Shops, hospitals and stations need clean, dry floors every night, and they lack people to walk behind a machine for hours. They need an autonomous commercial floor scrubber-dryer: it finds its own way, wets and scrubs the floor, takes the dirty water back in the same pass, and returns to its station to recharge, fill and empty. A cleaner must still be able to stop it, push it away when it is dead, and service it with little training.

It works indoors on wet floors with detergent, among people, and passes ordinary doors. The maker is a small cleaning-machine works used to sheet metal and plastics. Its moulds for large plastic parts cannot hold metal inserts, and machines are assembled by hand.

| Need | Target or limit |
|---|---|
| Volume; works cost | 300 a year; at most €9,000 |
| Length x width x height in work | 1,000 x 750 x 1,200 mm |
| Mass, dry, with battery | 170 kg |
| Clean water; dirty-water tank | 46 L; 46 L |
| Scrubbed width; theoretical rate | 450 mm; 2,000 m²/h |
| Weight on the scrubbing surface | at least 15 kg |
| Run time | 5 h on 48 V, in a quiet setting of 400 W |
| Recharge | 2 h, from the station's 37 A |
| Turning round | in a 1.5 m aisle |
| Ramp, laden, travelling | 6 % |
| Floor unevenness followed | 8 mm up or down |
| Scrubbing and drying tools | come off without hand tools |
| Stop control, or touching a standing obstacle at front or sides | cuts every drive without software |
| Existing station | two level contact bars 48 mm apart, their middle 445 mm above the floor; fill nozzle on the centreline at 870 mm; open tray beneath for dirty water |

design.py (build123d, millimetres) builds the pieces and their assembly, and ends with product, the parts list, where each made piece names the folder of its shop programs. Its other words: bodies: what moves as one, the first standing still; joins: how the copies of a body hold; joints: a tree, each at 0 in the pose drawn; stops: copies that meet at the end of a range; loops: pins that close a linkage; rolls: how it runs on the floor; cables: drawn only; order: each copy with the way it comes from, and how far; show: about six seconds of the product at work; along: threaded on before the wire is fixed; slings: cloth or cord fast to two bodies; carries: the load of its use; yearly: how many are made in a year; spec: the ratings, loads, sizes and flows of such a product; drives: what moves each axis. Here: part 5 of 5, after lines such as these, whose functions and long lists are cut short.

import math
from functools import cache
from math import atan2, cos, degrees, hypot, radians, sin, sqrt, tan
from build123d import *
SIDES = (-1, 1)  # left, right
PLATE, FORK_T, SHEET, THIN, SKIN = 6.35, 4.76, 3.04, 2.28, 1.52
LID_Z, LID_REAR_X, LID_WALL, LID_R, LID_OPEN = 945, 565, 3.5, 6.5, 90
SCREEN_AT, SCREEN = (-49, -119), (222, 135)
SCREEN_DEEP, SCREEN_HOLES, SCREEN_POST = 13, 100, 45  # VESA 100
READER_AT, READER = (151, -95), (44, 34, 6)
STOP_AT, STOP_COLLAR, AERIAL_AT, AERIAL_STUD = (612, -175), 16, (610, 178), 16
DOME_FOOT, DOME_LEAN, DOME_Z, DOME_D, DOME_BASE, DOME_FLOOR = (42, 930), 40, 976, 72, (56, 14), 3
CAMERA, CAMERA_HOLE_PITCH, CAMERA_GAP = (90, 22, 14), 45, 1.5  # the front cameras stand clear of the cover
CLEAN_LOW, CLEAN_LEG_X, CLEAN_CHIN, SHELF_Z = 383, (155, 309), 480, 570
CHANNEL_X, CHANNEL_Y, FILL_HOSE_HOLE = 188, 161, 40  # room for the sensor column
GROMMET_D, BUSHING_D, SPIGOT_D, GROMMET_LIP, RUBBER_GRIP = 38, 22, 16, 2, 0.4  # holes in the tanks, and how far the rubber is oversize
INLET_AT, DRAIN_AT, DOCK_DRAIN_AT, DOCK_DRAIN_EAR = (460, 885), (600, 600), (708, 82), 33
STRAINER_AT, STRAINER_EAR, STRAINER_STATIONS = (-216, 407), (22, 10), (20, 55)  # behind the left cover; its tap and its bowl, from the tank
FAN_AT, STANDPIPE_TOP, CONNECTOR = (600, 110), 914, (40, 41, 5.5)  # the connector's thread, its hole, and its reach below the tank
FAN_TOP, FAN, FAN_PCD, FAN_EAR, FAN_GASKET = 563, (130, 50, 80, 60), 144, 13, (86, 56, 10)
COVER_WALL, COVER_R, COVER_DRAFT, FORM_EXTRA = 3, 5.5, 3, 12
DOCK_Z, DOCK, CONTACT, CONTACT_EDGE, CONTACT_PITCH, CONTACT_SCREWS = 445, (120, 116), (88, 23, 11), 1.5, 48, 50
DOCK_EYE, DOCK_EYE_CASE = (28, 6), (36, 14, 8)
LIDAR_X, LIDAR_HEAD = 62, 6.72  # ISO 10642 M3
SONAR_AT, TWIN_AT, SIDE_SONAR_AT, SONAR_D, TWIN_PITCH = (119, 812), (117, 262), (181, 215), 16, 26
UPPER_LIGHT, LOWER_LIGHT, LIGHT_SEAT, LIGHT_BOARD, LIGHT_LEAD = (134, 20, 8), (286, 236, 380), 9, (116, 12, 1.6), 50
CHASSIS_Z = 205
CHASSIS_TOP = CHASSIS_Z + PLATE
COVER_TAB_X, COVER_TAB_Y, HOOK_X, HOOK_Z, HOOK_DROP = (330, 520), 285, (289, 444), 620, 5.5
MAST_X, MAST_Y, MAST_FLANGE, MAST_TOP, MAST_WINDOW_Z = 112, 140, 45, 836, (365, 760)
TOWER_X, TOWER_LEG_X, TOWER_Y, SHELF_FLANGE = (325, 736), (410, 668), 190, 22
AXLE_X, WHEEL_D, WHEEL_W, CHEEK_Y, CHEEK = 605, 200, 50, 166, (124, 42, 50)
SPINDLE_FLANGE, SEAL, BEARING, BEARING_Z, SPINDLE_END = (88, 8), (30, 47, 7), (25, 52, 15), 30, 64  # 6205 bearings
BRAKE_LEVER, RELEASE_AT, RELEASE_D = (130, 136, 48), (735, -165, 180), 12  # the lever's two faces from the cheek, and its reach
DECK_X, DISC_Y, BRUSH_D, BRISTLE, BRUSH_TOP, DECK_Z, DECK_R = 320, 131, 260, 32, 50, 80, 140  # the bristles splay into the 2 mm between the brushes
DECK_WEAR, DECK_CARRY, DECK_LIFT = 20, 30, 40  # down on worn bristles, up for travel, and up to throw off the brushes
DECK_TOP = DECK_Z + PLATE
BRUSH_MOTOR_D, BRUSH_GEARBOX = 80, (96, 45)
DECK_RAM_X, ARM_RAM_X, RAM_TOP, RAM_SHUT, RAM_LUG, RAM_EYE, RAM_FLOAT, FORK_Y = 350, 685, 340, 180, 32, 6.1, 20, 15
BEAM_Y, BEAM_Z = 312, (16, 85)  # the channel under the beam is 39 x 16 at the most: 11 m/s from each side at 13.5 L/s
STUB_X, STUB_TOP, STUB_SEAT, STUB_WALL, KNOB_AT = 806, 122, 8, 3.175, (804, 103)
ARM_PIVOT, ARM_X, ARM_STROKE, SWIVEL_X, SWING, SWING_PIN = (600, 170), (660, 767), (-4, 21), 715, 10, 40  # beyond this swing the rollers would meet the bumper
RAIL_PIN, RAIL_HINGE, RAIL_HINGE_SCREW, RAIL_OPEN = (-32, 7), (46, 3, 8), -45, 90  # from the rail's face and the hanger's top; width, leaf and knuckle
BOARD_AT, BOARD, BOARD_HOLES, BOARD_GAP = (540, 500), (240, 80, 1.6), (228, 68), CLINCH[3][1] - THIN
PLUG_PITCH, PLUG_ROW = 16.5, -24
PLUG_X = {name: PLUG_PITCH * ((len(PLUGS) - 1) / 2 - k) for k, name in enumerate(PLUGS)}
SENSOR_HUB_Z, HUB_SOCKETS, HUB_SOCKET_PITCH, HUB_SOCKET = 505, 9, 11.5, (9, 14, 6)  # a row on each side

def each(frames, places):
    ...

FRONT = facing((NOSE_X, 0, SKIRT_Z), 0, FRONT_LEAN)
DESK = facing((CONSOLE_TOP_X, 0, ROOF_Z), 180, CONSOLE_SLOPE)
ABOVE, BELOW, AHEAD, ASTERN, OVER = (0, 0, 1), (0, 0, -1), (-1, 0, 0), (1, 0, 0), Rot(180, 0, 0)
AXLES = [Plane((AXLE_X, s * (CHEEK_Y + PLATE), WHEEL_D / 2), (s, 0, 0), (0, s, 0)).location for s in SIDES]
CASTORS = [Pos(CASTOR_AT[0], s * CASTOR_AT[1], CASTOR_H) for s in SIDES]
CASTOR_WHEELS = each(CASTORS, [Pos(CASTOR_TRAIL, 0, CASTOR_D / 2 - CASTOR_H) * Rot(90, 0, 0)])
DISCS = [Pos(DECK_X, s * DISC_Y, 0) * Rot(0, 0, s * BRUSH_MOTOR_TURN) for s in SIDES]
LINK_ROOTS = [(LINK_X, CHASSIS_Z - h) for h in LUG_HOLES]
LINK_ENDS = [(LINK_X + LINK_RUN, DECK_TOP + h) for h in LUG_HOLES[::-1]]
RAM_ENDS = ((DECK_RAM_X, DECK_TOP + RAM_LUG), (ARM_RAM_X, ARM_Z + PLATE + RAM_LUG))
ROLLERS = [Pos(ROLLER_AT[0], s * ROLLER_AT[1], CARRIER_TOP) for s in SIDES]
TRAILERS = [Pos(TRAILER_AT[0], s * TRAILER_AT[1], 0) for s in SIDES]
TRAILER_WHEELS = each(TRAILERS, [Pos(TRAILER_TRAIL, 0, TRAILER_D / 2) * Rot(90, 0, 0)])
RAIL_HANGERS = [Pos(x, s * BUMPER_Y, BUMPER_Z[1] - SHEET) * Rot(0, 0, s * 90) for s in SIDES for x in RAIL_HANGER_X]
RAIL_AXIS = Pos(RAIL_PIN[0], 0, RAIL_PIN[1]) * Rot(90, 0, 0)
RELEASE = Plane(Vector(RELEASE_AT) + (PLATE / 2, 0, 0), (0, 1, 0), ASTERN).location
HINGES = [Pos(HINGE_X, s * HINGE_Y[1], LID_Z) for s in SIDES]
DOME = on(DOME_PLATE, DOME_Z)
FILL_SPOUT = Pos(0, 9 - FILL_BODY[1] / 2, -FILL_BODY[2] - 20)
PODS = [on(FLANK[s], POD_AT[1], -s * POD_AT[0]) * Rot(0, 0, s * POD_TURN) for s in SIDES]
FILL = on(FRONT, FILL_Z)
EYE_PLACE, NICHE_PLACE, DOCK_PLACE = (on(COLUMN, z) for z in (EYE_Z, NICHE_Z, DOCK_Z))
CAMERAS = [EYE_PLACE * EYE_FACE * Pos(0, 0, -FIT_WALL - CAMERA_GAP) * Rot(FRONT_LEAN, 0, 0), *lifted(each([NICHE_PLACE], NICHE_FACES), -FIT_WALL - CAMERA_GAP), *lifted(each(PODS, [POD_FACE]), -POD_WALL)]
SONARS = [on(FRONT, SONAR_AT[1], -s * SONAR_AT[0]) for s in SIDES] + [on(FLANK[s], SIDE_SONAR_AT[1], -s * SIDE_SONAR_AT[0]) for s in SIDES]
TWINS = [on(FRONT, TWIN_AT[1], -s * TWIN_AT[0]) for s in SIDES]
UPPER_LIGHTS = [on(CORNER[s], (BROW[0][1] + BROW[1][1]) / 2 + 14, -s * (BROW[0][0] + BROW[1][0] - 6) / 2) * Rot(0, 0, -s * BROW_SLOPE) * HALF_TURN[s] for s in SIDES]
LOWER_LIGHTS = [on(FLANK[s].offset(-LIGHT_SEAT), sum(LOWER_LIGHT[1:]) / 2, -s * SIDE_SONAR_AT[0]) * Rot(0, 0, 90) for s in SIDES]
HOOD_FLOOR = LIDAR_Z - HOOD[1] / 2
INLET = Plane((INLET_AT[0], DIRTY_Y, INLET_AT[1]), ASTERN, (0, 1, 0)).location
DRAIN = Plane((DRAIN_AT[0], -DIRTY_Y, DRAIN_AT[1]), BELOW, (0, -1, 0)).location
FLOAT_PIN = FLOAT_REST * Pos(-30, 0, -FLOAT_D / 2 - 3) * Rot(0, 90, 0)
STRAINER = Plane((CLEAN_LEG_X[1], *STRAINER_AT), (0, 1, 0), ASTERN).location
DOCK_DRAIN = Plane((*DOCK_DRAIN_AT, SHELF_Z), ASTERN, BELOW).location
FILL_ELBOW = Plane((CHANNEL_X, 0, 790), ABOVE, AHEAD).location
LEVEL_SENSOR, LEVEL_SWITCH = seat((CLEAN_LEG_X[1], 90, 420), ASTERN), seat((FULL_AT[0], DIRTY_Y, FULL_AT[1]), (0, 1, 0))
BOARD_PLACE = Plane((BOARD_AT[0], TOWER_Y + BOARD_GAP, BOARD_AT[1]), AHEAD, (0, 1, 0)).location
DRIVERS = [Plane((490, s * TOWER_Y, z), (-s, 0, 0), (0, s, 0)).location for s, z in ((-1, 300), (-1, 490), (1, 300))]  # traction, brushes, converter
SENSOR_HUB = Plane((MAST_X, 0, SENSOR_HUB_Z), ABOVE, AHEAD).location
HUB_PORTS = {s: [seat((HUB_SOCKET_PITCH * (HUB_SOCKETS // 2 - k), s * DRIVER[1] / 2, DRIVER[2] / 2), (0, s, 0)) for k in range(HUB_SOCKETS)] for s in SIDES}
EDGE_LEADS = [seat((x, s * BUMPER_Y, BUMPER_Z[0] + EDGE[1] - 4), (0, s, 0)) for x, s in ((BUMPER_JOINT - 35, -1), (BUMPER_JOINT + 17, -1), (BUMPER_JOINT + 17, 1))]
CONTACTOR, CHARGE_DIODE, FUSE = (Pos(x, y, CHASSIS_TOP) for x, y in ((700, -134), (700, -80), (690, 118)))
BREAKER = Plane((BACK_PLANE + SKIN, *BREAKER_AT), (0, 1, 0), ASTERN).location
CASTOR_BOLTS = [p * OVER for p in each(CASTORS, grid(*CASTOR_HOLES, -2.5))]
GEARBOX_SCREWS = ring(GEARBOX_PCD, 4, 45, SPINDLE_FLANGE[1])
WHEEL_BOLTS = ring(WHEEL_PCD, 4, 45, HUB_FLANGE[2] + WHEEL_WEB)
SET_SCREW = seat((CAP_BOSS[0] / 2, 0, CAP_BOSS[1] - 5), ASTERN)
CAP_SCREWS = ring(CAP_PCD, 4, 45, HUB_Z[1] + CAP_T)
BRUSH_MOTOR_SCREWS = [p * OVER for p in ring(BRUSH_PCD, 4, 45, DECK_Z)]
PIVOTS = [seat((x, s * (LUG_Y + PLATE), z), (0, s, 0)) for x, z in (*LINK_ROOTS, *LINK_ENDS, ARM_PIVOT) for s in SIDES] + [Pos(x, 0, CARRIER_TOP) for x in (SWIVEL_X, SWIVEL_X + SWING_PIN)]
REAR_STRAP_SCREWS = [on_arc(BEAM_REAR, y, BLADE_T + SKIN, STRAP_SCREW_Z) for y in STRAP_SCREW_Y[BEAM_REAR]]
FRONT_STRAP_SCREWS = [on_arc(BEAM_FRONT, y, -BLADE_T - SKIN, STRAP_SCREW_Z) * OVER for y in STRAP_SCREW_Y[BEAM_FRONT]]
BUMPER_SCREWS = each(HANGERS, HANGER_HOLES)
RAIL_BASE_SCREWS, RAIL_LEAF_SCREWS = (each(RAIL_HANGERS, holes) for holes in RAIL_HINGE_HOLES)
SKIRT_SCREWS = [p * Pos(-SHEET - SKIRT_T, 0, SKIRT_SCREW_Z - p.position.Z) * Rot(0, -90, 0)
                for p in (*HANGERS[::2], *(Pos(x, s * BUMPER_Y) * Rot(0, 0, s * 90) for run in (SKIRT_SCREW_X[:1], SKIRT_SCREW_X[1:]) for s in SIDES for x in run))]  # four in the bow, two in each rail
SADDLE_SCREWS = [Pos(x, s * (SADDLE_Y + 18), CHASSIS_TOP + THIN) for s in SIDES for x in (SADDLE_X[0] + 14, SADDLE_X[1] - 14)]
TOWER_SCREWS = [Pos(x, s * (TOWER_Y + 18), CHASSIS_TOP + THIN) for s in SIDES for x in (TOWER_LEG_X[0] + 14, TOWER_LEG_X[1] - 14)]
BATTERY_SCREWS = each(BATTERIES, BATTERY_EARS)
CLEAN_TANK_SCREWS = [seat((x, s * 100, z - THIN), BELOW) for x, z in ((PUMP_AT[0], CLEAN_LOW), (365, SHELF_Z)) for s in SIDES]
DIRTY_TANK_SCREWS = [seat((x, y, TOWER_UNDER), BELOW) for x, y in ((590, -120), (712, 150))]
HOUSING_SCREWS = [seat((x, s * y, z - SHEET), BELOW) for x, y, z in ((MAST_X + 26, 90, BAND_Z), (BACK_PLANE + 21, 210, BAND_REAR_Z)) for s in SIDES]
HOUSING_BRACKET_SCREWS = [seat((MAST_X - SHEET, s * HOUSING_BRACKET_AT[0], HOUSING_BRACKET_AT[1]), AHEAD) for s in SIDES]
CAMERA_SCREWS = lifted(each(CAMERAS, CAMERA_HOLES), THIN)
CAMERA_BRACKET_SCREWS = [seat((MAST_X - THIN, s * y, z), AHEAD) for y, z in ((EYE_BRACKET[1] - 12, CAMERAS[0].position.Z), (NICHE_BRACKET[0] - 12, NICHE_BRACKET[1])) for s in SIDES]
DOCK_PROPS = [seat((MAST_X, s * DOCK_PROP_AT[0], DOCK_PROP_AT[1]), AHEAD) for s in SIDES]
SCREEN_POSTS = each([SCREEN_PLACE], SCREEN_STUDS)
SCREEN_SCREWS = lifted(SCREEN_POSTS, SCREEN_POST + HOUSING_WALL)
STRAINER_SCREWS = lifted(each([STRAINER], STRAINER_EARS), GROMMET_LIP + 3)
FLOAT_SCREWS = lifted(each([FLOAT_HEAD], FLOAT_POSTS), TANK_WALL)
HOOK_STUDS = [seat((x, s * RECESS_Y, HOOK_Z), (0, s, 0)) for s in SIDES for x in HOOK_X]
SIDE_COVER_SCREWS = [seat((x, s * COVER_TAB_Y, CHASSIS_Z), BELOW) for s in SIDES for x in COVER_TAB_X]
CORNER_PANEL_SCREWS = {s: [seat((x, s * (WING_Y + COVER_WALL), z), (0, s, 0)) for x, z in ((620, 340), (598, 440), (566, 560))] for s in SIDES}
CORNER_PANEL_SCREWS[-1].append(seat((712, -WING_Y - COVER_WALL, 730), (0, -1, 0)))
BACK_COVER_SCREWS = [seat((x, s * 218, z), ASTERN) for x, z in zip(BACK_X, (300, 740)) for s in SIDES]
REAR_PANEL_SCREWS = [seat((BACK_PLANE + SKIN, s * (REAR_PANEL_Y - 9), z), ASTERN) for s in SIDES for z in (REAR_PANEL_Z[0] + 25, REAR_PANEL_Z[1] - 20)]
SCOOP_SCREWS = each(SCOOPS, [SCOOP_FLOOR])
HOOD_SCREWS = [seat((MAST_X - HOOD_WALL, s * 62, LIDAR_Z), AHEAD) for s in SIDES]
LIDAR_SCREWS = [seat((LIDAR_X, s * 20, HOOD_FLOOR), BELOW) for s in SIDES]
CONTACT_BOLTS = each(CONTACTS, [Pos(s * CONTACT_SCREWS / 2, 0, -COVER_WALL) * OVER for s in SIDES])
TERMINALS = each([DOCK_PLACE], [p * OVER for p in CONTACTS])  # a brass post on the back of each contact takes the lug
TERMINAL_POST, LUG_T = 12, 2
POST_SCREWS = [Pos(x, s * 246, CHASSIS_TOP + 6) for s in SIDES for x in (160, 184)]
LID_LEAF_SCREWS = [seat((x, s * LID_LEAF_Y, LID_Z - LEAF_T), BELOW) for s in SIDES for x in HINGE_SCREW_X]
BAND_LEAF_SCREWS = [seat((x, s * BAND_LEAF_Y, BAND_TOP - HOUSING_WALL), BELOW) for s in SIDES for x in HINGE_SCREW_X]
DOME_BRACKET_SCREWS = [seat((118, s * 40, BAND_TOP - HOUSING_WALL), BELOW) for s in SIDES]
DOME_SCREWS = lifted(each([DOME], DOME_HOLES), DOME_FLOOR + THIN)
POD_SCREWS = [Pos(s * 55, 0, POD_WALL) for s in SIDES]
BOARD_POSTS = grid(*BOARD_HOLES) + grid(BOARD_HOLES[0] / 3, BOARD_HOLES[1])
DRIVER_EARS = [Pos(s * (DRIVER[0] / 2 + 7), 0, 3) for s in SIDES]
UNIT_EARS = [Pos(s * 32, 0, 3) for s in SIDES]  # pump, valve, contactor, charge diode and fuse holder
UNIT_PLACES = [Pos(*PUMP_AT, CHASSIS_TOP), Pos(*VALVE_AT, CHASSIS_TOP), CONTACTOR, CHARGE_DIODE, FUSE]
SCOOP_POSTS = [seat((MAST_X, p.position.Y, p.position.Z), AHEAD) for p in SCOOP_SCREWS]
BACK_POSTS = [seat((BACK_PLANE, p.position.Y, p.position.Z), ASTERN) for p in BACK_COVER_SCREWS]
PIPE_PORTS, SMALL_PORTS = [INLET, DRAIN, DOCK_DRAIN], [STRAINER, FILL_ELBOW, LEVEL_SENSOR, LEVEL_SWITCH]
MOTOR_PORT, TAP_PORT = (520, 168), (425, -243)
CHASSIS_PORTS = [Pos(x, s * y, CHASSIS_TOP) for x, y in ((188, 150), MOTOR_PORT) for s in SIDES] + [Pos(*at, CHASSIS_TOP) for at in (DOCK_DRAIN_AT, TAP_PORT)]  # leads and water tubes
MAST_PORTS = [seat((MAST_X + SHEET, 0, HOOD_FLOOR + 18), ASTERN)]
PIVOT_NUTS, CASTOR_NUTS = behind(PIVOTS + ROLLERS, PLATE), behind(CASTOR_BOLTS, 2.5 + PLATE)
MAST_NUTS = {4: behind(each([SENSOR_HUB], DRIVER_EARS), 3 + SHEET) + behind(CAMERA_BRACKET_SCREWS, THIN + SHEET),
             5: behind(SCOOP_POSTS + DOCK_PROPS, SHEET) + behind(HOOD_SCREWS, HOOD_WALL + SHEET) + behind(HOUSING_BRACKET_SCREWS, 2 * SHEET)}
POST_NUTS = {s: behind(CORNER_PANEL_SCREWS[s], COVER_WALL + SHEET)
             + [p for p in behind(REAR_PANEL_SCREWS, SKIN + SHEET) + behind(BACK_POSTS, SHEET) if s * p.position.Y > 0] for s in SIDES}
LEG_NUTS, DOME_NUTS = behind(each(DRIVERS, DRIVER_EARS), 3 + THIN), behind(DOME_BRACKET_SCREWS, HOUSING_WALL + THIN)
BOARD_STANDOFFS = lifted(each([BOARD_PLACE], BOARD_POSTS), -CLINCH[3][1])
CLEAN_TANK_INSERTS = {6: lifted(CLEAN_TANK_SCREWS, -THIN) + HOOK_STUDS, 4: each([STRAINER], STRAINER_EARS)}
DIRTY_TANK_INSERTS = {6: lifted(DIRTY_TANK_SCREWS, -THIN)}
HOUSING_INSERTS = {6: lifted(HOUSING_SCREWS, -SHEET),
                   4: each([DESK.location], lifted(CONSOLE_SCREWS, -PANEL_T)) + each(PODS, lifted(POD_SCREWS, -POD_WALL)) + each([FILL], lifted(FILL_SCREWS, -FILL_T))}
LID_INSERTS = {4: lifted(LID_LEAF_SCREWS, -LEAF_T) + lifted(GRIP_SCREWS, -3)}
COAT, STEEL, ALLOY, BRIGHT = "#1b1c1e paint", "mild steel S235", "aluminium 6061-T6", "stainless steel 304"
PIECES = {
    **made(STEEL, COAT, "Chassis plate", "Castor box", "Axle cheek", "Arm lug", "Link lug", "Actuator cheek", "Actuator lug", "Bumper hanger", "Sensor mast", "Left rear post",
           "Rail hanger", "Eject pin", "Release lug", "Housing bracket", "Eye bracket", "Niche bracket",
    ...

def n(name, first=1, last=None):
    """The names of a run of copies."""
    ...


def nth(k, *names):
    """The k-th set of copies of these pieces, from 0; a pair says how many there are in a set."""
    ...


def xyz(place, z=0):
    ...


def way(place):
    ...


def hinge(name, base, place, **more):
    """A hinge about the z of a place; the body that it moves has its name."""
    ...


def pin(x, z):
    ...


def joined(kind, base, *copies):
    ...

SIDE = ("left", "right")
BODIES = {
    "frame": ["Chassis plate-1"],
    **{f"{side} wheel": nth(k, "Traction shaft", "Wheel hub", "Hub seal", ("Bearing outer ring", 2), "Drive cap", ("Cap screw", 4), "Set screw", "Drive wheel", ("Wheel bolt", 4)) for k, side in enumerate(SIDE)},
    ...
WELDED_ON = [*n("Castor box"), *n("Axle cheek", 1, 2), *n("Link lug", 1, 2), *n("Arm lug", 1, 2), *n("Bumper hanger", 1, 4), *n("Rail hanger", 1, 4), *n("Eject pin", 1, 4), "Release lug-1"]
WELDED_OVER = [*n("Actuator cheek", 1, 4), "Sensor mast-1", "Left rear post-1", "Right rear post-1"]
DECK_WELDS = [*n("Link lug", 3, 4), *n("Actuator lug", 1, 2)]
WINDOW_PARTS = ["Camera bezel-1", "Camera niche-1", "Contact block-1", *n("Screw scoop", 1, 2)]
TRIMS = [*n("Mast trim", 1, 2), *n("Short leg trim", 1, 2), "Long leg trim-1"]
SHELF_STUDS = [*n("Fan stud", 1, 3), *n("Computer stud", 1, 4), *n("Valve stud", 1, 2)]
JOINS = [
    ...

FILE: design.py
    ["Suction hose-1", "Inlet elbow-1", "press"], ["Suction hose-1", "Suction stub-1", "press"], *joined("press", "Drain hose-1", "Drain elbow-1", "Drain cap-1"),
    ["Hose clamp-1", "Suction hose-1", "clamp"], ["Hose clamp-2", "Drain hose-1", "clamp"], ["Exhaust hose-1", "Fan housing-1", "press"],
    ["Hose clip-1", "Left corner panel-1", "glue"], ["Fan gasket-1", "Fan housing-1", "glue"], ["Breaker-1", "Rear panel-1", "snap"],
    *joined("weld", "Tank shelf-1", "Left shelf leg-1", "Right shelf leg-1"), *joined("press", "Tank shelf-1", *SHELF_STUDS),
    *joined("glue", "Front cover-1", *WINDOW_PARTS, *n("Light board", 1, 2), *n("Upper lens", 1, 2), *n("Sonar", 1, 2), *n("Twin sonar", 1, 2)),
    ["Docking eye-1", "Contact block-1", "glue"], *joined("glue", "Console panel-1", "Touchscreen-1", "Card reader-1"), ["Fill flap-1", "Fill port-1", "glue"], ["Lid gasket-1", "Lid-1", "press"],
]
JOINTS = [
    *(j for k, side in enumerate(SIDE) for j in (
        hinge(f"{side} wheel", "frame", pin(AXLE_X, WHEEL_D / 2) * Pos(0, 0, SIDES[k] * (CHEEK_Y + PLATE + BEARING_Z + BEARING[2]))),
        hinge(f"{side} castor", "frame", CASTORS[k] * Pos(0, 0, -12)), hinge(f"{side} castor wheel", f"{side} castor", CASTOR_WHEELS[k] * OVER))),
    hinge("upper links", "frame", pin(*LINK_ROOTS[0])), hinge("lower links", "frame", pin(*LINK_ROOTS[1])), hinge("deck", "upper links", pin(*LINK_ENDS[0])),
    hinge("squeegee arm", "frame", pin(*ARM_PIVOT)), hinge("squeegee", "squeegee arm", PIVOTS[10], range=[-SWING, SWING], holds_by="load"),  # the floor's drag makes it trail
    *(j for body, (x, _), stroke in zip(("deck", "squeegee"), RAM_ENDS, ((-DECK_WEAR, DECK_LIFT), ARM_STROKE)) for j in (
        hinge(f"{body} actuator", "frame", pin(x, RAM_TOP)),
        {**hinge(f"{body} lift", f"{body} actuator", Pos(x, 0, RAM_TOP - RAM_SHUT + 30), range=list(stroke)), "type": "slide"})),
    *(j for k, side in enumerate(SIDE) for j in (
        hinge(f"{side} brush", "deck", DISCS[k] * Pos(0, 0, DECK_TOP + 10)), hinge(f"{side} roller", "squeegee", ROLLERS[k] * Pos(0, 0, 10)),
        hinge(f"{side} trailer", "squeegee", TRAILERS[k] * Pos(0, 0, 48)), hinge(f"{side} trailer wheel", f"{side} trailer", TRAILER_WHEELS[k] * OVER))),
    hinge("lid", "frame", HINGES[0] * Rot(90, 0, 0), range=[0, LID_OPEN], holds_by=["Left hinge base-1", "Left hinge leaf-1"]),
    *(hinge(f"{side} rail", "frame", RAIL_HANGERS[2 * k] * RAIL_AXIS, range=[0, RAIL_OPEN], holds_by=nth(2 * k, "Rail hinge base", "Rail hinge leaf")) for k, side in enumerate(SIDE)),
    hinge("fan", "frame", Pos(*FAN_AT, FAN_TOP - FAN[1] - 20)),
]
LOOPS = [{"between": bodies, "at": [x, 0, z], "axis": [0, 1, 0]}
         for bodies, (x, z) in ((["lower links", "deck"], LINK_ENDS[1]), (["deck lift", "deck"], RAM_ENDS[0]), (["squeegee lift", "squeegee arm"], RAM_ENDS[1]))]
# The deck's 19 kg load the brushes; run to the bottom of its slots, the actuator adds up to 120 N through its sprung nut.
# The actuators hold by their self-locking screws
DRIVES = [
    *({"joint": f"{side} wheel", "by": nth(k, "Traction gearbox", "Traction shaft"), "rated": 13, "peak": 30, "speed": 720, "brake": True} for k, side in enumerate(SIDE)),
    *({"joint": f"{side} brush", "by": nth(k, "Brush gearbox", "Brush shaft"), "rated": 5.5, "peak": 11, "speed": 1120} for k, side in enumerate(SIDE)),
    *({"joint": f"{body} lift", "by": nth(k, "Actuator housing", "Actuator rod"), "rated": 1500, "peak": 1500, "speed": 6, "brake": True} for k, body in enumerate(("deck", "squeegee"))),
    {"joint": "fan", "by": ["Fan housing-1", "Fan impeller-1"], "rated": 0.12, "peak": 0.2, "speed": 100000},
]


def put(copies, direction=ABOVE, travel=60, **more):
    return [{"put": [copies] if isinstance(copies, str) else copies, "from": list(direction), "travel": travel, **more}]


def led(copies, *moves):
    """Brought in along several straight moves, given from its place outward."""
    return [{"put": [copies] if isinstance(copies, str) else copies, "path": [[round(v, 3) for v in move] for move in moves]}]


def fit(name, places, travel=30, first=1):
    """One step for each direction in which these copies come in along their own z."""
    ways = {}
    for k, place in enumerate(places):
        ways.setdefault(tuple(way(place)), []).append(f"{name}-{first + k}")
    return [step for direction, copies in ways.items() for step in put(copies, direction, travel)]


def group(name, base, *steps):
    return [{"group": name, "steps": [{"put": base if isinstance(base, list) else [base]}, *(step for run in steps for step in run)]}]


def wheel_steps(k):
    out, axle = (0, SIDES[k], 0), AXLES[k:k + 1]
    return [*put(nth(k, "Traction gearbox", "Traction motor", "Traction brake", "Traction encoder", "Traction shaft"), BELOW, 150),
            *put(nth(k, "Wheel spindle"), out, 100), *fit("Gearbox screw", each(axle, GEARBOX_SCREWS), 90, 4 * k + 1),
            *group(f"{SIDE[k]} hub", nth(k, "Wheel hub"), put(nth(k, "Hub seal"), (0, -SIDES[k], 0), 15),
                   *(put(nth(2 * k + j, "Bearing inner ring", "Bearing outer ring"), out, 45) for j in range(2))),
            *put(f"@{SIDE[k]} hub", out, 80), *put(nth(k, "Circlip"), out, 30), *put(nth(k, "Drive cap"), out, 30), *fit("Cap screw", each(axle, CAP_SCREWS), 30, 4 * k + 1),
            *fit("Set screw", each(axle, [SET_SCREW]), 30, k + 1), *put(nth(k, "Drive wheel"), out, 80), *fit("Wheel bolt", each(axle, WHEEL_BOLTS), 50, 4 * k + 1)]


def link_steps(k, level):
    pair = 1 - k
    legs = [put(nth(2 * pair + j, "Deck link"), (0, s, 0), 20) + put([f"Pivot bush-{2 * pair + j + m}" for m in (1, 5)], (0, -s, 0), 14) for j, s in enumerate(SIDES)]
    return group(f"{level} links", nth(pair, "Link bar"), *legs) + put(f"@{level} links", travel=100)


def camera_group(name, bracket, *cameras):
    return group(name, bracket, *(fit("Depth camera", [CAMERAS[k]], 30, k + 1) + fit("Camera screw", CAMERA_SCREWS[2 * k:2 * k + 2], 20, 2 * k + 1) for k in cameras))


def singly(name, places, travel, then, first=1):
    """Copies that go in one by one: along their own z, after a move that depends on their side."""
    return [step for k, p in enumerate(places) for step in led(f"{name}-{first + k}", p.z_axis.direction * travel, *then(math.copysign(1, p.position.Y)))]


def sides(name, travel=60, inward=False):
    """A left and a right copy, each from its own side."""
    return [step for k, s in enumerate(SIDES) for step in put(name.format(SIDE[k].title()) + "-1" if "{" in name else f"{name}-{k + 1}", (0, -s if inward else s, 0), travel)]


DESK_OUT, FRONT_OUT = DESK.z_dir, FRONT.z_dir
ORDER = [
    {"put": ["Chassis plate-1"]}, *put(WELDED_ON, BELOW), *put(WELDED_OVER),
    *fit("Frame nut", MAST_NUTS[5] + POST_NUTS[-1] + POST_NUTS[1], 20), *fit("Bracket nut", MAST_NUTS[4], 20),
    *fit("Chassis grommet", CHASSIS_PORTS), *fit("Mast grommet", MAST_PORTS, 60), {"put": TRIMS[:2], "in_place": "wound"}, *fit("Brake release", [RELEASE]), *put("Release nut-1", AHEAD, 25),
    *(step for k in range(2) for step in put(nth(k, "Castor plate", "Castor fork", "Castor wheel"), BELOW)), *fit("Castor screw", CASTOR_BOLTS, 40), *fit("Castor nut", CASTOR_NUTS, 30),
    # deck
    *group("deck", "Deck plate-1", put(DECK_WELDS), put(n("Deck rim", 1, 2), BELOW), put(n("Splash curtain", 1, 2), BELOW), put(n("Nozzle", 1, 2)),
           *(link_steps(k, level) for k, level in enumerate(("lower", "upper"))), fit("Pivot screw", PIVOTS[4:8], 60, 5), fit("Pivot nut", PIVOT_NUTS[4:8], 12, 5),
           *(put(nth(k, "Brush gearbox", "Brush motor", "Brush shaft")) for k in range(2)), fit("Brush gearbox screw", each(DISCS, BRUSH_MOTOR_SCREWS), 90),
           *(group(f"{side} brush hub", nth(k, "Brush hub"), put(nth(k, ("Drive pin", 3)), BELOW), put(nth(k, ("Magnet", 3)), BELOW)) + put(f"@{side} brush hub", BELOW, 90) for k, side in enumerate(SIDE)),
           put(n("Hub cone", 1, 2), BELOW), put(n("Hub screw", 1, 2), BELOW, 70), *(put(nth(k, "Disc brush", "Brush plate"), BELOW) for k in range(2))),
    *put("@deck", BELOW, 260), *fit("Pivot screw", PIVOTS[:4], 24), *fit("Pivot nut", PIVOT_NUTS[:4], 12),
    # squeegee arm and both actuators
    *group("arm", "Squeegee arm-1", put(n("Actuator lug", 3, 4)), fit("Pivot bush", [p * OVER for p in PIVOTS[8:11]], 14, 9), put("Squeegee carrier-1", BELOW),
           put("Slide washer-1"), fit("Pivot screw", PIVOTS[10:], 30, 11), fit("Pivot nut", PIVOT_NUTS[10:12], 30, 11)),
    *put("@arm", ASTERN, 220), *fit("Pivot screw", PIVOTS[8:10], 24, 9), *fit("Pivot nut", PIVOT_NUTS[8:10], 12, 9),
    *(step for k in range(2) for step in led(nth(k, "Actuator housing", "Actuator rod"), (0, 0, 2), (-38, 0, 0), (0, 0, 260))),
    *put(["Actuator pin-1", "Actuator pin-3"], (0, 1, 0), 50), *led("Actuator pin-2", (0, 40, 0), (70, 0, 0), (0, -40, 0), (0, 0, -110)), *put("Actuator pin-4", (0, 1, 0), 80),
    *put(["Actuator nut-1", "Actuator nut-3"], (0, -1, 0), 30), *led("Actuator nut-2", (0, -12, 0), (85, 0, 0), (0, 0, -110)), *put("Actuator nut-4", (0, -1, 0), 60),
    # drive wheels and bumper
    *wheel_steps(0), *wheel_steps(1),
    *group("bow", "Bumper bow-1", put("Bumper ledge-1"), put("Bow safety edge-1", AHEAD, 230), put("Front flap-1", BELOW)), *put("@bow", AHEAD, 260),
    *fit("Bumper screw", BUMPER_SCREWS, 20), *put(["Left skirt brush-1", "Right skirt brush-1"], BELOW), *fit("Skirt screw", SKIRT_SCREWS[:4], 15),
    *(step for k, side in enumerate(SIDE) for step in (
        *group(f"{side} rail", f"{side.title()} bumper rail-1", put(nth(k, "Rail tail"), (0, -SIDES[k], 0)), put(nth(k, "Rail safety edge"), (0, SIDES[k], 0)), put(nth(k, "Rail skirt brush"), BELOW),
               fit("Skirt screw", SKIRT_SCREWS[2 * k + 4:2 * k + 6], 15, 2 * k + 5), *(put(nth(2 * k + j, "Rail hinge base", "Rail hinge leaf")) for j in range(2)), put(nth(k, ("Rail screw", 4)))),
        *put(f"@{side} rail", (0, SIDES[k], 0), 80))), *fit("Rail hinge screw", RAIL_BASE_SCREWS, 20),
    # what stands on the chassis
    *put([*n("Battery", 1, 2), "Water pump-1", "Water valve-1", "Main fuse-1", "Contactor-1", "Charge diode-1"], travel=650), *fit("Battery screw", BATTERY_SCREWS, 260), *fit("Unit screw", each(UNIT_PLACES, UNIT_EARS)),
    *(step for k, side in enumerate(SIDE) for step in (
        *group(f"{side} light", f"{side.title()} light post-1", fit("Sonar", SONARS[k + 2:k + 3], 30, k + 3), fit("Light board", LOWER_LIGHTS[k:k + 1], 30, k + 3), put(f"{side.title()} lower lens-1", (0, SIDES[k], 0))),
        *put(f"@{side} light", (0, SIDES[k], 0), 90))), *fit("Post screw", POST_SCREWS, 20),
    *fit("Sensor hub", [SENSOR_HUB]), *fit("Driver screw", [SENSOR_HUB] * 2, 50, 7),
    # tanks
    *group("clean tank", "Clean tank-1", fit("Clean tank insert", CLEAN_TANK_INSERTS[6]), fit("Strainer insert", CLEAN_TANK_INSERTS[4]),
           fit("Cover stud", HOOK_STUDS), fit("Tank bushing", SMALL_PORTS[:3]), put("Filler grommet-1"), fit("Fill elbow", [FILL_ELBOW]),
           fit("Level sensor", [LEVEL_SENSOR]), put("Tank saddle-1", BELOW, 200), fit("Tank screw", CLEAN_TANK_SCREWS[:2]), fit("Strainer", [STRAINER], 100), fit("Strainer screw", STRAINER_SCREWS, 90)),
    *group("float", "Float head-1", put("Float ball-1", BELOW, 80), fit("Float pin", [FLOAT_PIN], 70)),
    *group("recovery tank", "Recovery tank-1", fit("Recovery tank insert", DIRTY_TANK_INSERTS[6]), fit("Grommet", PIPE_PORTS), fit("Tank bushing", SMALL_PORTS[3:], 30, 4),
           led("Tank connector-1", (0, 0, 200), (-190, -FAN_AT[1], 0), (0, 0, 220)), put("Connector nut-1", BELOW),
           led("@float", (0, 0, -45), (-170, -80, 0), (0, 0, 240)), fit("Float screw", FLOAT_SCREWS), put("Standpipe-1", BELOW, 370),
           put("Debris basket-1", travel=130), fit("Inlet elbow", [INLET], 90), fit("Drain elbow", [DRAIN]), fit("Level switch", [LEVEL_SWITCH], 60), [{"put": ["Well seal-1"], "in_place": "wound"}]),
    *group("tanks", "Tank shelf-1", put(["Left shelf leg-1", "Right shelf leg-1"], BELOW), fit("Bracket nut", LEG_NUTS, 30, 7), fit("Board standoff", [p * OVER for p in BOARD_STANDOFFS]),
           [{"put": TRIMS[2:], "in_place": "wound"}], put(SHELF_STUDS), put("@clean tank", AHEAD, 560), fit("Tank screw", CLEAN_TANK_SCREWS[2:], 30, 3),
           led("@recovery tank", (0, 0, 8), (500, 0, 0)), fit("Tank screw", DIRTY_TANK_SCREWS, 30, 5), fit("Dock drain valve", [DOCK_DRAIN]), put(n("Valve nut", 1, 2), BELOW, 90),
           group("fan", ["Fan housing-1", "Fan impeller-1"], put("Fan gasket-1")), put("@fan", BELOW, 380), put(n("Fan nut", 1, 3), BELOW), put("Computer-1", BELOW, 380), put(n("Computer nut", 1, 4), BELOW),
           *(fit(name, [place]) for name, place in zip(("Traction driver", "Brush driver", "Converter"), DRIVERS)), fit("Driver screw", each(DRIVERS, DRIVER_EARS)),
           put("Exhaust hose-1", ASTERN, 130), fit("Distribution board", [BOARD_PLACE]), fit("Board screw", [BOARD_PLACE] * len(BOARD_POSTS))),
    *put("@tanks", travel=680), *singly("Foot screw", SADDLE_SCREWS + TOWER_SCREWS, 12, lambda s: [(0, s * 100, 0)]),
    # squeegee and hoses
    *group("squeegee", "Squeegee beam-1", put("Suction stub-1"), put("Rear blade-1", ASTERN), put("Rear strap-1", ASTERN), put("Front blade-1", AHEAD), put("Front strap-1", AHEAD),
           fit("Strap screw", REAR_STRAP_SCREWS + FRONT_STRAP_SCREWS), put(n("Squeegee ear", 1, 2)), put(n("Ear screw", 1, 4)), put(n("Guard roller", 1, 2)), put(n("Roller screw", 1, 2)), put(n("Pivot nut", 13, 14), BELOW, 90),
           *(group(f"{side} trailer", nth(k, "Trailer stem", "Trailer fork", "Trailer wheel"), put(nth(2 * k, "Trailer nut"))) + put(f"@{side} trailer", BELOW, 140) for k, side in enumerate(SIDE)),
           put(["Trailer nut-2", "Trailer nut-4"]), put(n("Height knob", 1, 2))),
    *put("@squeegee", ASTERN, 150), *put(n("Clamp knob", 1, 2)), {"put": ["Suction hose-1"], "in_place": "threaded"},
    {"put": ["Hose clamp-1"], "in_place": "wound"},
    # top
    *group("console", "Console panel-1", put(["Touchscreen-1", "Card reader-1"], -DESK_OUT), fit("Screen post", SCREEN_POSTS), put(["Key switch-1", "Start button-1"], DESK_OUT), put(["Switch nut-2", "Button nut-1"], -DESK_OUT)),
    *group("dome", "Dome housing-1", fit("Dome lidar", [DOME]), group("dome bracket", "Dome bracket-1", fit("Bracket nut", DOME_NUTS, 15, 13)),
           put("@dome bracket", way(DOME * OVER), 80), fit("Dome screw", DOME_SCREWS, 12)),
    *group("lid", "Lid-1", fit("Lid insert", LID_INSERTS[4]), put("Lid grip-1"), put(n("Grip screw", 1, 2)), put("Lid gasket-1", BELOW),
           *(put(nth(0, f"{side.title()} hinge base", f"{side.title()} hinge leaf"), BELOW) for side in SIDE), fit("Leaf screw", LID_LEAF_SCREWS)),
    *group("top", "Top housing-1", fit("Housing insert", HOUSING_INSERTS[6]), fit("Panel insert", HOUSING_INSERTS[4]), put(["Stop switch-1", "Stop head-1"]), put("Aerial-1"),
           *(led(copy, (0, 0, -52), (45, -at[1] / 3, 0), (20, 0, -22), DESK_OUT * 150) for copy, at in (("Switch nut-1", STOP_AT), ("Aerial nut-1", AERIAL_AT))),
           put("@console", DESK_OUT, 80), fit("Console screw", [DESK.location] * 6), fit("Screen screw", SCREEN_SCREWS),
           *(camera_group(f"{side} camera", f"Camera seat-{k + 1}", k + 3) + group(f"{side} pod", nth(k, "Camera pod"), put(f"@{side} camera", way(PODS[k] * OVER))) + put(f"@{side} pod", way(PODS[k]))
             for k, side in enumerate(SIDE)),
           fit("Pod screw", each(PODS, POD_SCREWS), 40), fit("Fill port", [FILL], 80), fit("Fill port screw", [FILL] * 2), fit("Fill flap", [FILL]),
           put("@dome"), fit("Dome bracket screw", DOME_BRACKET_SCREWS, 120), put("Neck grommet-1"), put("Filler neck-1", travel=130), put("Filler cap-1"),
           put("@lid", travel=110), fit("Hinge screw", BAND_LEAF_SCREWS, 120), put("Housing bracket-1", BELOW), fit("Housing screw", HOUSING_SCREWS[:2], 60)),
    *put("@top", travel=160), *fit("Housing bracket screw", HOUSING_BRACKET_SCREWS, 90), *fit("Housing screw", HOUSING_SCREWS[2:], 30, 3),
    # front
    *camera_group("eye", "Eye bracket-1", 0), *camera_group("niche", "Niche bracket-1", 1, 2), *put("@eye", AHEAD, 120), *put("@niche", AHEAD, 120),
    *fit("Camera bracket screw", CAMERA_BRACKET_SCREWS, 90), *fit("Dock prop", DOCK_PROPS, 120),
    *group("front cover", "Front cover-1", put(WINDOW_PARTS, -FRONT_OUT, 200), put("Docking eye-1", -FRONT_OUT), fit("Charging contact", [DOCK_PLACE] * 2),
           fit("Contact screw", each([DOCK_PLACE], CONTACT_BOLTS)), *(fit(name, TERMINALS) for name in ("Terminal post", "Cable lug", "Terminal screw")),
           fit("Sonar", SONARS[:2]), fit("Twin sonar", TWINS), fit("Light board", UPPER_LIGHTS), fit("Upper lens", UPPER_LIGHTS)),
    *fit("Scoop standoff", SCOOP_POSTS, 120), *put("@front cover", AHEAD, 200), *fit("Scoop screw", SCOOP_SCREWS, 60),

    *group("lidar", "Lidar hood-1", put("Planar lidar-1", AHEAD, 100), fit("Lidar screw", LIDAR_SCREWS)), *put("@lidar", AHEAD, 130), *fit("Hood screw", HOOD_SCREWS, 120),
    # rear and side covers
    *group("rear panel", "Rear panel-1", fit("Breaker", [BREAKER])), *put("@rear panel", ASTERN, 90), *fit("Rear panel screw", REAR_PANEL_SCREWS),
    *fit("Short standoff", BACK_POSTS[:2]), *fit("Long standoff", BACK_POSTS[2:]), *put("Back cover-1", ASTERN), *fit("Back cover screw", BACK_COVER_SCREWS),
    *sides("{} corner panel", 80), *fit("Corner panel screw", CORNER_PANEL_SCREWS[-1] + CORNER_PANEL_SCREWS[1], 70), *put("Hose clip-1", (0, -1, 0)),
    {"put": ["Drain hose-1"], "in_place": "threaded"}, {"put": ["Hose clamp-2"], "in_place": "wound"}, *led("Drain cap-1", (0, 0, 5), (0, -60, 0)),
    *(step for k, side in enumerate(SIDE) for step in (
        *group(f"{side} cover", f"{side.title()} cover-1", put(nth(k, ("Cover hook", 2), ("Cover foot", 2)), (0, -SIDES[k], 0))),
        *led(f"@{side} cover", (0, 0, HOOK_DROP), (0, SIDES[k] * 60, 0)))), *fit("Side cover screw", SIDE_COVER_SCREWS, 25),
]


def cable(d, finish, *points):
    """A lead along these points, with its corners rounded. A point that begins with a body's name moves with that body."""
    bodies = [p[0] if isinstance(p[0], str) else "frame" for p in points]
    at = [Vector(*p[-3:]) for p in points]
    runs = [b - a for a, b in zip(at, at[1:])]
    wanted = [0, *(3.6 * d * tan(radians(u.get_angle(v)) / 2) for u, v in zip(runs, runs[1:])), 0]
    through = []
    for k, run in enumerate(runs):
        share = min(1, 0.96 * run.length / (wanted[k] + wanted[k + 1]) if wanted[k] + wanted[k + 1] else 1)
        for j, sign in ((k, 1), (k + 1, -1)):
            through.append([bodies[j], [round(v, 2) for v in at[j] + run.normalized() * (sign * share * wanted[j])], [round(v, 4) for v in run.normalized()]])
    return {"d": d, "finish": finish, "through": through}


def into(place, depth, run, x=0, y=0):
    """The last two points of a lead that comes from behind to a part so deep under a place."""
    return [xyz(place * Pos(x, y), -depth - run), xyz(place * Pos(x, y), -depth)]


def desk(y, down, depth):
    return xyz(DESK.location * Pos(y, -down), -depth)


def plug(name, z, x=None):
    """From a plug of the distribution board, down outside the tower, and in through a window at this height."""
    place = BOARD_PLACE * Pos(PLUG_X[name], PLUG_ROW)
    start = [xyz(place, BOARD[2]), xyz(place, 26)]
    return start + [(x or start[0][0], start[1][1], z), (x or start[0][0], TOWER_Y - 28, z)]


def contact_lead(k):
    """From the lug of a charging contact, round a prop, and in through the mast's low window."""
    lug, low = TERMINALS[k] * Pos(0, 0, TERMINAL_POST + 3.4), MAST_WINDOW_Z[0] - 12 + 16 * k
    start, turn = xyz(lug * Pos(20.5, 0)), xyz(lug * Pos(68 + 10 * k, 0))
    return [start, turn, (turn[0] + 8, turn[1], low), (84, -50, low), (184, -50, low)]


def hub(s, k):
    """From the k-th socket on one side of the sensor hub to its lane. The upper four run up, and the others down."""
    port = SENSOR_HUB * HUB_PORTS[s][k]
    return [xyz(port, -HUB_SOCKET[2]), xyz(port, 17 + 6 * min(k, HUB_SOCKETS - 1 - k))]


def lane(s, k, z):
    socket, turn = hub(s, k)
    return [socket, turn, (*turn[:2], z)]


def edge_lead(k, s):
    """From a safety edge up through the chassis; a rail's lead passes under its hinge."""
    body = [[], [f"{SIDE[s > 0]} rail"]][k > 0]
    end, behind_it = into(EDGE_LEADS[k], 0, 24)[::-1]
    rise = [(*body, *behind_it[:2], 96), (behind_it[0], s * 290, 114), (196, s * 276, 114)] if k else [(*behind_it[:2], 114)]
    return [(*body, *end), (*body, *behind_it), *rise, (184, s * 236, 114), (183, s * 153, 175), (183, s * 153, 280)]


FUSE_TOP, CONTACTOR_TOP, PUMP_PORT, VALVE_PORT = (CHASSIS_TOP + h for h in (32, 60, 40, 15))
FUSE_Y, LEVER_Z = FUSE.position.Y, WHEEL_D / 2 + BRAKE_LEVER[2] - 4
TAP, BOWL = (STRAINER * Pos(0, 0, GROMMET_LIP + z) for z in STRAINER_STATIONS)
RED, SHEATH, TUBE = "red rubber", "black rubber", "#cfd8dc plastic"
# Rails
#   48 V, 60 A: two packs in parallel (2.3 kWh), fuse, breaker. From the breaker: the converter, and through the main contactor the traction driver, the brush driver and the suction motor.
#   48 V, 37 A charge: front contacts, ideal diode, fuse, battery. The contacts are dead off the dock, and a flat or switched-off machine charges. 10 mm2 cores, but 4 mm2 to the converter.
#   12 V, 20 A: converter, which the key's first pole switches on, and distribution board. From its fused plugs: computer (45 W), sensor hub (25 W), drain valve and beeper;
#     and through its stop relay both actuators (2.5 A each, reversing relays), pump and water valve.
# Power: the 5 h are for the quiet setting, 400 W (fan 110, brushes 140, wheels 55, electronics 80, water 15). With the fan at 250 W and the brushes pressed it takes 650 W, for 3 h.
# Drivers and inputs
#   Traction motors, their brakes and encoders: traction driver (2 x 15 A, set to 13 N m per wheel), one hybrid cable each. Brush motors and Hall sensors: brush driver (2 x 8 A). Both on CAN.
#   The suction motor has its own driver; its supply and enable line are looped through the brush driver's plug.
#   Front cameras, both lidars, sonars, docking eye and lights: sensor hub. Side cameras, touchscreen with card reader, and aerial: computer. Start button: board.
#   The clean tank's level sensor (empty, and full when docked) and the recovery tank's level switch: board.
#   The key's second pole, the stop button and the three safety edges lie in series with the coils of the main contactor and the stop relay.
#     Any of them cuts every drive without the help of a processor, and the brakes close.
CABLES = [
    # 48 V
    cable(9, SHEATH, (636, -58, 388), (672, -58, 388), (672, 58, 388), (636, 58, 388)),
    cable(7, RED, (636, -104, 402), (672, -104, 402), (684, 40, 402), (676, 60, 290), (676, FUSE_Y, 290), (676, FUSE_Y, FUSE_TOP)),
    cable(7, RED, (704, FUSE_Y, FUSE_TOP), (704, FUSE_Y, 266), (716, 112, 280), (716, 112, 298.1)),
    cable(7, RED, (716, 112, 361.9), (716, 112, 424), (734, 60, 424), (712, -134, 424), (712, -134, CONTACTOR_TOP)),
    cable(7, RED, (690, -134, CONTACTOR_TOP), (690, -134, 320), (650, -170, 384), (528, -162, 384), (528, -206, 392), (528, -206, 345)),
    cable(7, SHEATH, (636, -82, 402), (660, -82, 402), (660, -150, 412), (514, -150, 412), (514, -206, 404), (514, -206, 345)),
    cable(9, SHEATH, (490, -212, 345), (490, -212, 445)),
    cable(7, SHEATH, (500, -204, 445), (500, -204, 406), (500, -160, 406), (500, -160, 480), (500, 110, 480), (560, 110, 480)),
    cable(5, RED, (716, 130, 361.9), (716, 130, 392), (650, 172, 384), (528, 166, 378), (528, 206, 378), (528, 206, 345)),
    cable(5, SHEATH, (636, -74, 386), (656, -74, 386), (656, 150, 370), (514, 150, 376), (514, 206, 376), (514, 206, 345)),
    cable(7, RED, *contact_lead(1), (184, -148, 352), (400, -148, 352), (640, -148, 352), (690, -84, 330), (690, -84, FUSE_TOP)),
    cable(7, RED, (712, -80, FUSE_TOP), (712, -80, 385), (690, 40, 385), (690, 52, 275), (690, FUSE_Y - 6, 275), (690, FUSE_Y - 6, FUSE_TOP)),
    cable(7, SHEATH, *contact_lead(0), (230, -146, 340), (664, -146, 340), (668, -112, 386), (636, -112, 386)),
    # motors
    *(cable(9, SHEATH, (x, -206, 345), (x, -206, 392), *via, (x, s * 166, 320), *((MOTOR_PORT[0], s * MOTOR_PORT[1], z) for z in (290, 150)), (MOTOR_PORT[0], s * 77, WHEEL_D / 2), (AXLE_X - 37, s * 77, WHEEL_D / 2))
      for s, x, via in ((-1, 470, [(470, -166, 392)]), (1, 452, [(452, -160, 400), (452, -160, 460), (452, 166, 460)]))),
    *(cable(7, SHEATH, (435, -208, z), (395, -208, z), *via, (380, s * 150, 400), ("deck", 360, s * 188, 300), ("deck", 360, s * 188, DECK_TOP + BRUSH_GEARBOX[1] + 122))
      for s, z, via in ((-1, 470, []), (1, 510, [(395, 150, 510)]))),
    cable(5, SHEATH, *plug("deck actuator", 392), (400, 160, 392), (340, 60, 392), ("deck actuator", DECK_RAM_X - 38, 0, RAM_TOP + 38), ("deck actuator", DECK_RAM_X - 38, 0, RAM_TOP - 3)),
    cable(5, SHEATH, *plug("squeegee actuator", 410, 584), (640, 156, 410), (646, 50, 420), ("squeegee actuator", ARM_RAM_X - 38, 0, RAM_TOP + 38), ("squeegee actuator", ARM_RAM_X - 38, 0, RAM_TOP - 3)),
    # 12 V and signals
    cable(6, SHEATH, *plug("supply", 400)[:3], (446, 212, 370), (446, 212, 345)),
    cable(6, SHEATH, *plug("sensor hub", 408), (400, 150, 362), (184, 148, 362), (184, 56, 380), (70, 56, 380), *lane(1, 4, 420)[::-1]),
    cable(4, SHEATH, *plug("pump", 400), (400, 154, 400), (350, -60, 372), (250, -130, 330), (250, -130, CHASSIS_TOP + 56)),
    cable(4, SHEATH, *plug("valve", 408), (400, 166, 372), (250, 120, 330), (250, 120, CHASSIS_TOP + 62)),
    cable(4, SHEATH, *plug("clean level", 416), (400, 172, 420), (360, 90, 420), xyz(LEVEL_SENSOR, GROMMET_LIP + 26)),
    cable(4, SHEATH, *plug("drivers", 416, 532), (532, 162, 452), (532, -160, 452), (532, -160, 416), (532, -200, 416), (532, -200, 445)),
    cable(4, SHEATH, *plug("contactor", 414, 596), (690, 156, 414), (690, 40, 414), (700, -122, 414), (700, -122, CONTACTOR_TOP)),
    cable(6, SHEATH, *plug("computer", 418, 608), (690, 164, 440), (730, 160, 484), (764, 100, 520), (764, -6, 541.7), (727, -6, 541.7)),
    cable(5, SHEATH, *plug("console", 426, 620), (680, 170, 460), (764, 128, 490), (766, 126, 600), (766, 126, 850), desk(151, 190, 32), desk(151, 160, 32)),
    cable(4, SHEATH, desk(141, 150, 32), desk(-175, 110, 36), (654, -175, 974), (646, -175, 994), (622, -175, 994)),
    cable(3, SHEATH, desk(151, 160, 38), desk(151, 186, 38), (771, 121, 850), (771, 132, 600), (768, 134, 480), (680, 176, 452), (486, 172, 400), (486, 208, 388), (486, 208, 345)),
    cable(3, SHEATH, desk(READER_AT[0] - READER[0] / 2, -READER_AT[1], 3), desk(SCREEN_AT[0] + SCREEN[0] / 2 + 5, -READER_AT[1], 3)),
    cable(3, SHEATH, desk(161, 150, 24), desk(180, 150, 24), desk(180, 184, 16), desk(156, 184, 16)),
    cable(4, SHEATH, *plug("drain valve", 410, 630), (708, 160, 430), (734, DOCK_DRAIN_AT[1] + 12, 470), (734, DOCK_DRAIN_AT[1] + 12, 512)),
    cable(4, SHEATH, *plug("dirty level", 400)[:2], (630, 228, 560), (566, 228, 800), (566, 228, 856), (400, 228, 856), *into(LEVEL_SWITCH * OVER, GROMMET_LIP + 5, 30)),
    cable(4, SHEATH, (727, -138, 541.7), (764, -138, 541.7), (766, -125, 600), (766, -125, 850), *into(DESK.location, SCREEN_DEEP, 24, -125, -165)),
    *(cable(3.5, SHEATH, (727, y, 541.7), (762, y, 541.7), (762, s * 117, 680), (762, s * 117, 850), (748, s * 257, 850), *into(PODS[k], -1.5, 25)) for k, (s, y) in enumerate(((-1, -116), (1, -50)))),
    cable(3, SHEATH, (727, -28, 541.7), (770, -28, 541.7), (770, 116, 660), (770, 116, 850), desk(125, 170, 44), desk(125, 36, 38), (610, 178, 985), (610, 178, 1012)),
    cable(7, SHEATH, (727, -94, 541.7), (766, -94, 541.7), (760, -94, 490), (720, -94, 470), (660, -172, 440), (400, -172, 440), (340, -164, 362), (196, -160, 362), (178, -56, 390), (70, -56, 390), *lane(-1, 4, 420)[::-1]),
    # from the sensor hub
    cable(4, SHEATH, *lane(1, 0, 750), (96, 30, CAMERAS[0].position.Z), *into(CAMERAS[0], CAMERA[2], 23)),
    cable(4, SHEATH, *lane(-1, 1, 720), (92, -40, 746), *into(CAMERAS[1], CAMERA[2], 26)),
    cable(4, SHEATH, *lane(-1, 0, 586), (103, -40, 586), *into(CAMERAS[2], CAMERA[2], 16)),
    cable(5, SHEATH, *lane(1, 1, 700), (96, 50, 750), (167, 50, 770), (167, 50, 890), (124, 4, 912), *into(DOME, DOME_BASE[1], 37)),
    cable(5, SHEATH, *lane(1, 8, 410), (96, 30, 360), (135, 20, 352), (135, 0, HOOD_FLOOR + 18), (LIDAR_X + 30, 0, HOOD_FLOOR + 18)),
    cable(3, SHEATH, *hub(-1, 8), (66, -62, 459), (66, -20, DOCK_Z), *into(DOCK_PLACE, COVER_WALL + DOCK_EYE_CASE[2], 24)),
    *(lead for k, s in enumerate(SIDES) for lead in (
        cable(3, SHEATH, *lane(s, 2, 750), (96, s * SONAR_AT[0], 770), *into(SONARS[k], 14, 24)),
        cable(3, SHEATH, *lane(s, 3, 745), (96, s * 150, 765), *into(UPPER_LIGHTS[k], 0, 15, LIGHT_LEAD)),
        cable(3, SHEATH, *lane(s, 7, 370), (96, s * TWIN_AT[0], 330), (96, s * TWIN_AT[0], TWIN_AT[1] + TWIN_PITCH / 2), *into(TWINS[k], 14, 16, 0, TWIN_PITCH / 2)),
        cable(3, SHEATH, *lane(s, 6, 380), (96, s * 160, 340), (166, s * 165, 330), (184, s * 248, 250), *into(SONARS[k + 2], 14, 28)),
        cable(3, SHEATH, *lane(s, 5, 390), (96, s * 152, 366), (168, s * 170, 366), *into(LOWER_LIGHTS[k], 0, 60, LIGHT_LEAD)))),
    # the safety edges, whose three leads share one plug
    *(cable(3, SHEATH, *edge_lead(k, s), (196, 140 + 5 * k, 320), (400, 154 + 5 * k, 348), *plug("edges", 384 + 4 * k, 444)[::-1]) for k, s in enumerate((-1, -1, 1))),
    # brake release: the sheath bears on the left lever, and the core pulls the right one
    cable(5, SHEATH, xyz(RELEASE, -24), (690, RELEASE_AT[1], RELEASE_AT[2]), (690, -104, RELEASE_AT[2]), (AXLE_X, -104, LEVER_Z + 8), (AXLE_X, -70, LEVER_Z), (AXLE_X, BRAKE_LEVER[0] - CHEEK_Y, LEVER_Z)),
    cable(1.6, BRIGHT, *((AXLE_X, s * (CHEEK_Y - BRAKE_LEVER[1]), LEVER_Z) for s in SIDES)),
    # dirty water: from the dock drain valve through the chassis, into the station's floor tray
    cable(22, SHEATH, xyz(DOCK_DRAIN, GROMMET_LIP + 78), (*DOCK_DRAIN_AT, CHASSIS_Z - 20)),
    # clean water: from the fill port to the tank, through strainer, pump and valve to each brush, and from the tap to the floor
    cable(14, TUBE, xyz(FILL * FILL_SPOUT), (CHANNEL_X - 26, 0, 866), (CHANNEL_X - 26, 0, 816)),
    cable(8, TUBE, xyz(BOWL * Pos(26, 0)), xyz(BOWL * Pos(100, 0)), (310, -50, 310), (262, -50, PUMP_PORT), (262, -94, PUMP_PORT)),
    cable(8, TUBE, xyz(TAP * Pos(0, -26)), xyz(TAP * Pos(0, -70)), (330, TAP_PORT[1], 310), (*TAP_PORT, 280), (*TAP_PORT, CHASSIS_Z - 20)),
    cable(8, TUBE, (238, -94, PUMP_PORT), (238, -40, PUMP_PORT), (250, 30, VALVE_PORT), (250, 91, VALVE_PORT)),
    cable(8, TUBE, (262, 149, VALVE_PORT), (262, 200, VALVE_PORT), (262, 200, 290), (192, 147, 290), (192, 147, 168), ("deck", 245, DISC_Y, 150), ("deck", 245, DISC_Y, DECK_TOP + 20)),
    cable(8, TUBE, (238, 149, VALVE_PORT), (238, 186, VALVE_PORT), (230, 186, 304), (192, -147, 304), (192, -147, 168), ("deck", 245, -DISC_Y, 150), ("deck", 245, -DISC_Y, DECK_TOP + 20)),
]

product = {
    "name": "Autonomous floor scrubber-dryer",
    "yearly": 300,
    "pieces": PIECES,
    "bodies": BODIES,
    "joins": JOINS,
    "joints": JOINTS,
    "loops": LOOPS,
    "stops": [{"joint": "squeegee", "at": s * SWING, "between": ["Pivot screw-12", "Squeegee arm-1"]} for s in SIDES]
    + [{"joint": "lid", "at": LID_OPEN, "between": ["Left hinge leaf-1", "Left hinge base-1"]}]
    + [{"joint": f"{side} rail", "at": at, "between": pair} for k, side in enumerate(SIDE)
       for at, pair in ((0, [f"{side.title()} bumper rail-1", f"Rail hanger-{2 * k + 1}"]), (RAIL_OPEN, nth(2 * k, "Rail hinge leaf", "Rail hinge base")))],
    "drives": DRIVES,
    "slings": [["Suction hose-1", "frame", "squeegee"]],  # the hose only bends between its two bodies, and is never taut
    "rolls": {"along": [-1, 0, 0], "wheels": [[f"{side} {joint}", f"{piece}-{k + 1}"] for k, side in enumerate(SIDE)
                                               for joint, piece in (("wheel", "Drive wheel"), ("castor wheel", "Castor wheel"), ("trailer wheel", "Trailer wheel"))]},
    "carries": [{"on": [tank], "newtons": 450} for tank in ("Clean tank-1", "Recovery tank-1")],
    "cables": CABLES,
    "order": ORDER,
    "show": [{"move": {"deck lift": DECK_CARRY, "squeegee lift": ARM_STROKE[1], "lid": 60}, "seconds": 1.2},
             {"move": {"deck lift": 0, "squeegee lift": 0, "lid": 0}, "seconds": 1.2},
             {"move": {"roll": 500, "left brush": 1440, "right brush": -1440, "fan": 3600, "squeegee": 5}, "seconds": 3, "steady": True},
             {"move": {"squeegee": 0}, "seconds": 0.6}],
    "spec": {"size": [890, 722, 1070], "grams": 152000, "volts": 48, "watts": 400, "run_hours": 5,
             "flows": [{"of": "air", "in": [STUB_X, 0, BEAM_Z[0] + 5], "out": [*FAN_AT, SHELF_Z], "bore": 20}]},
}
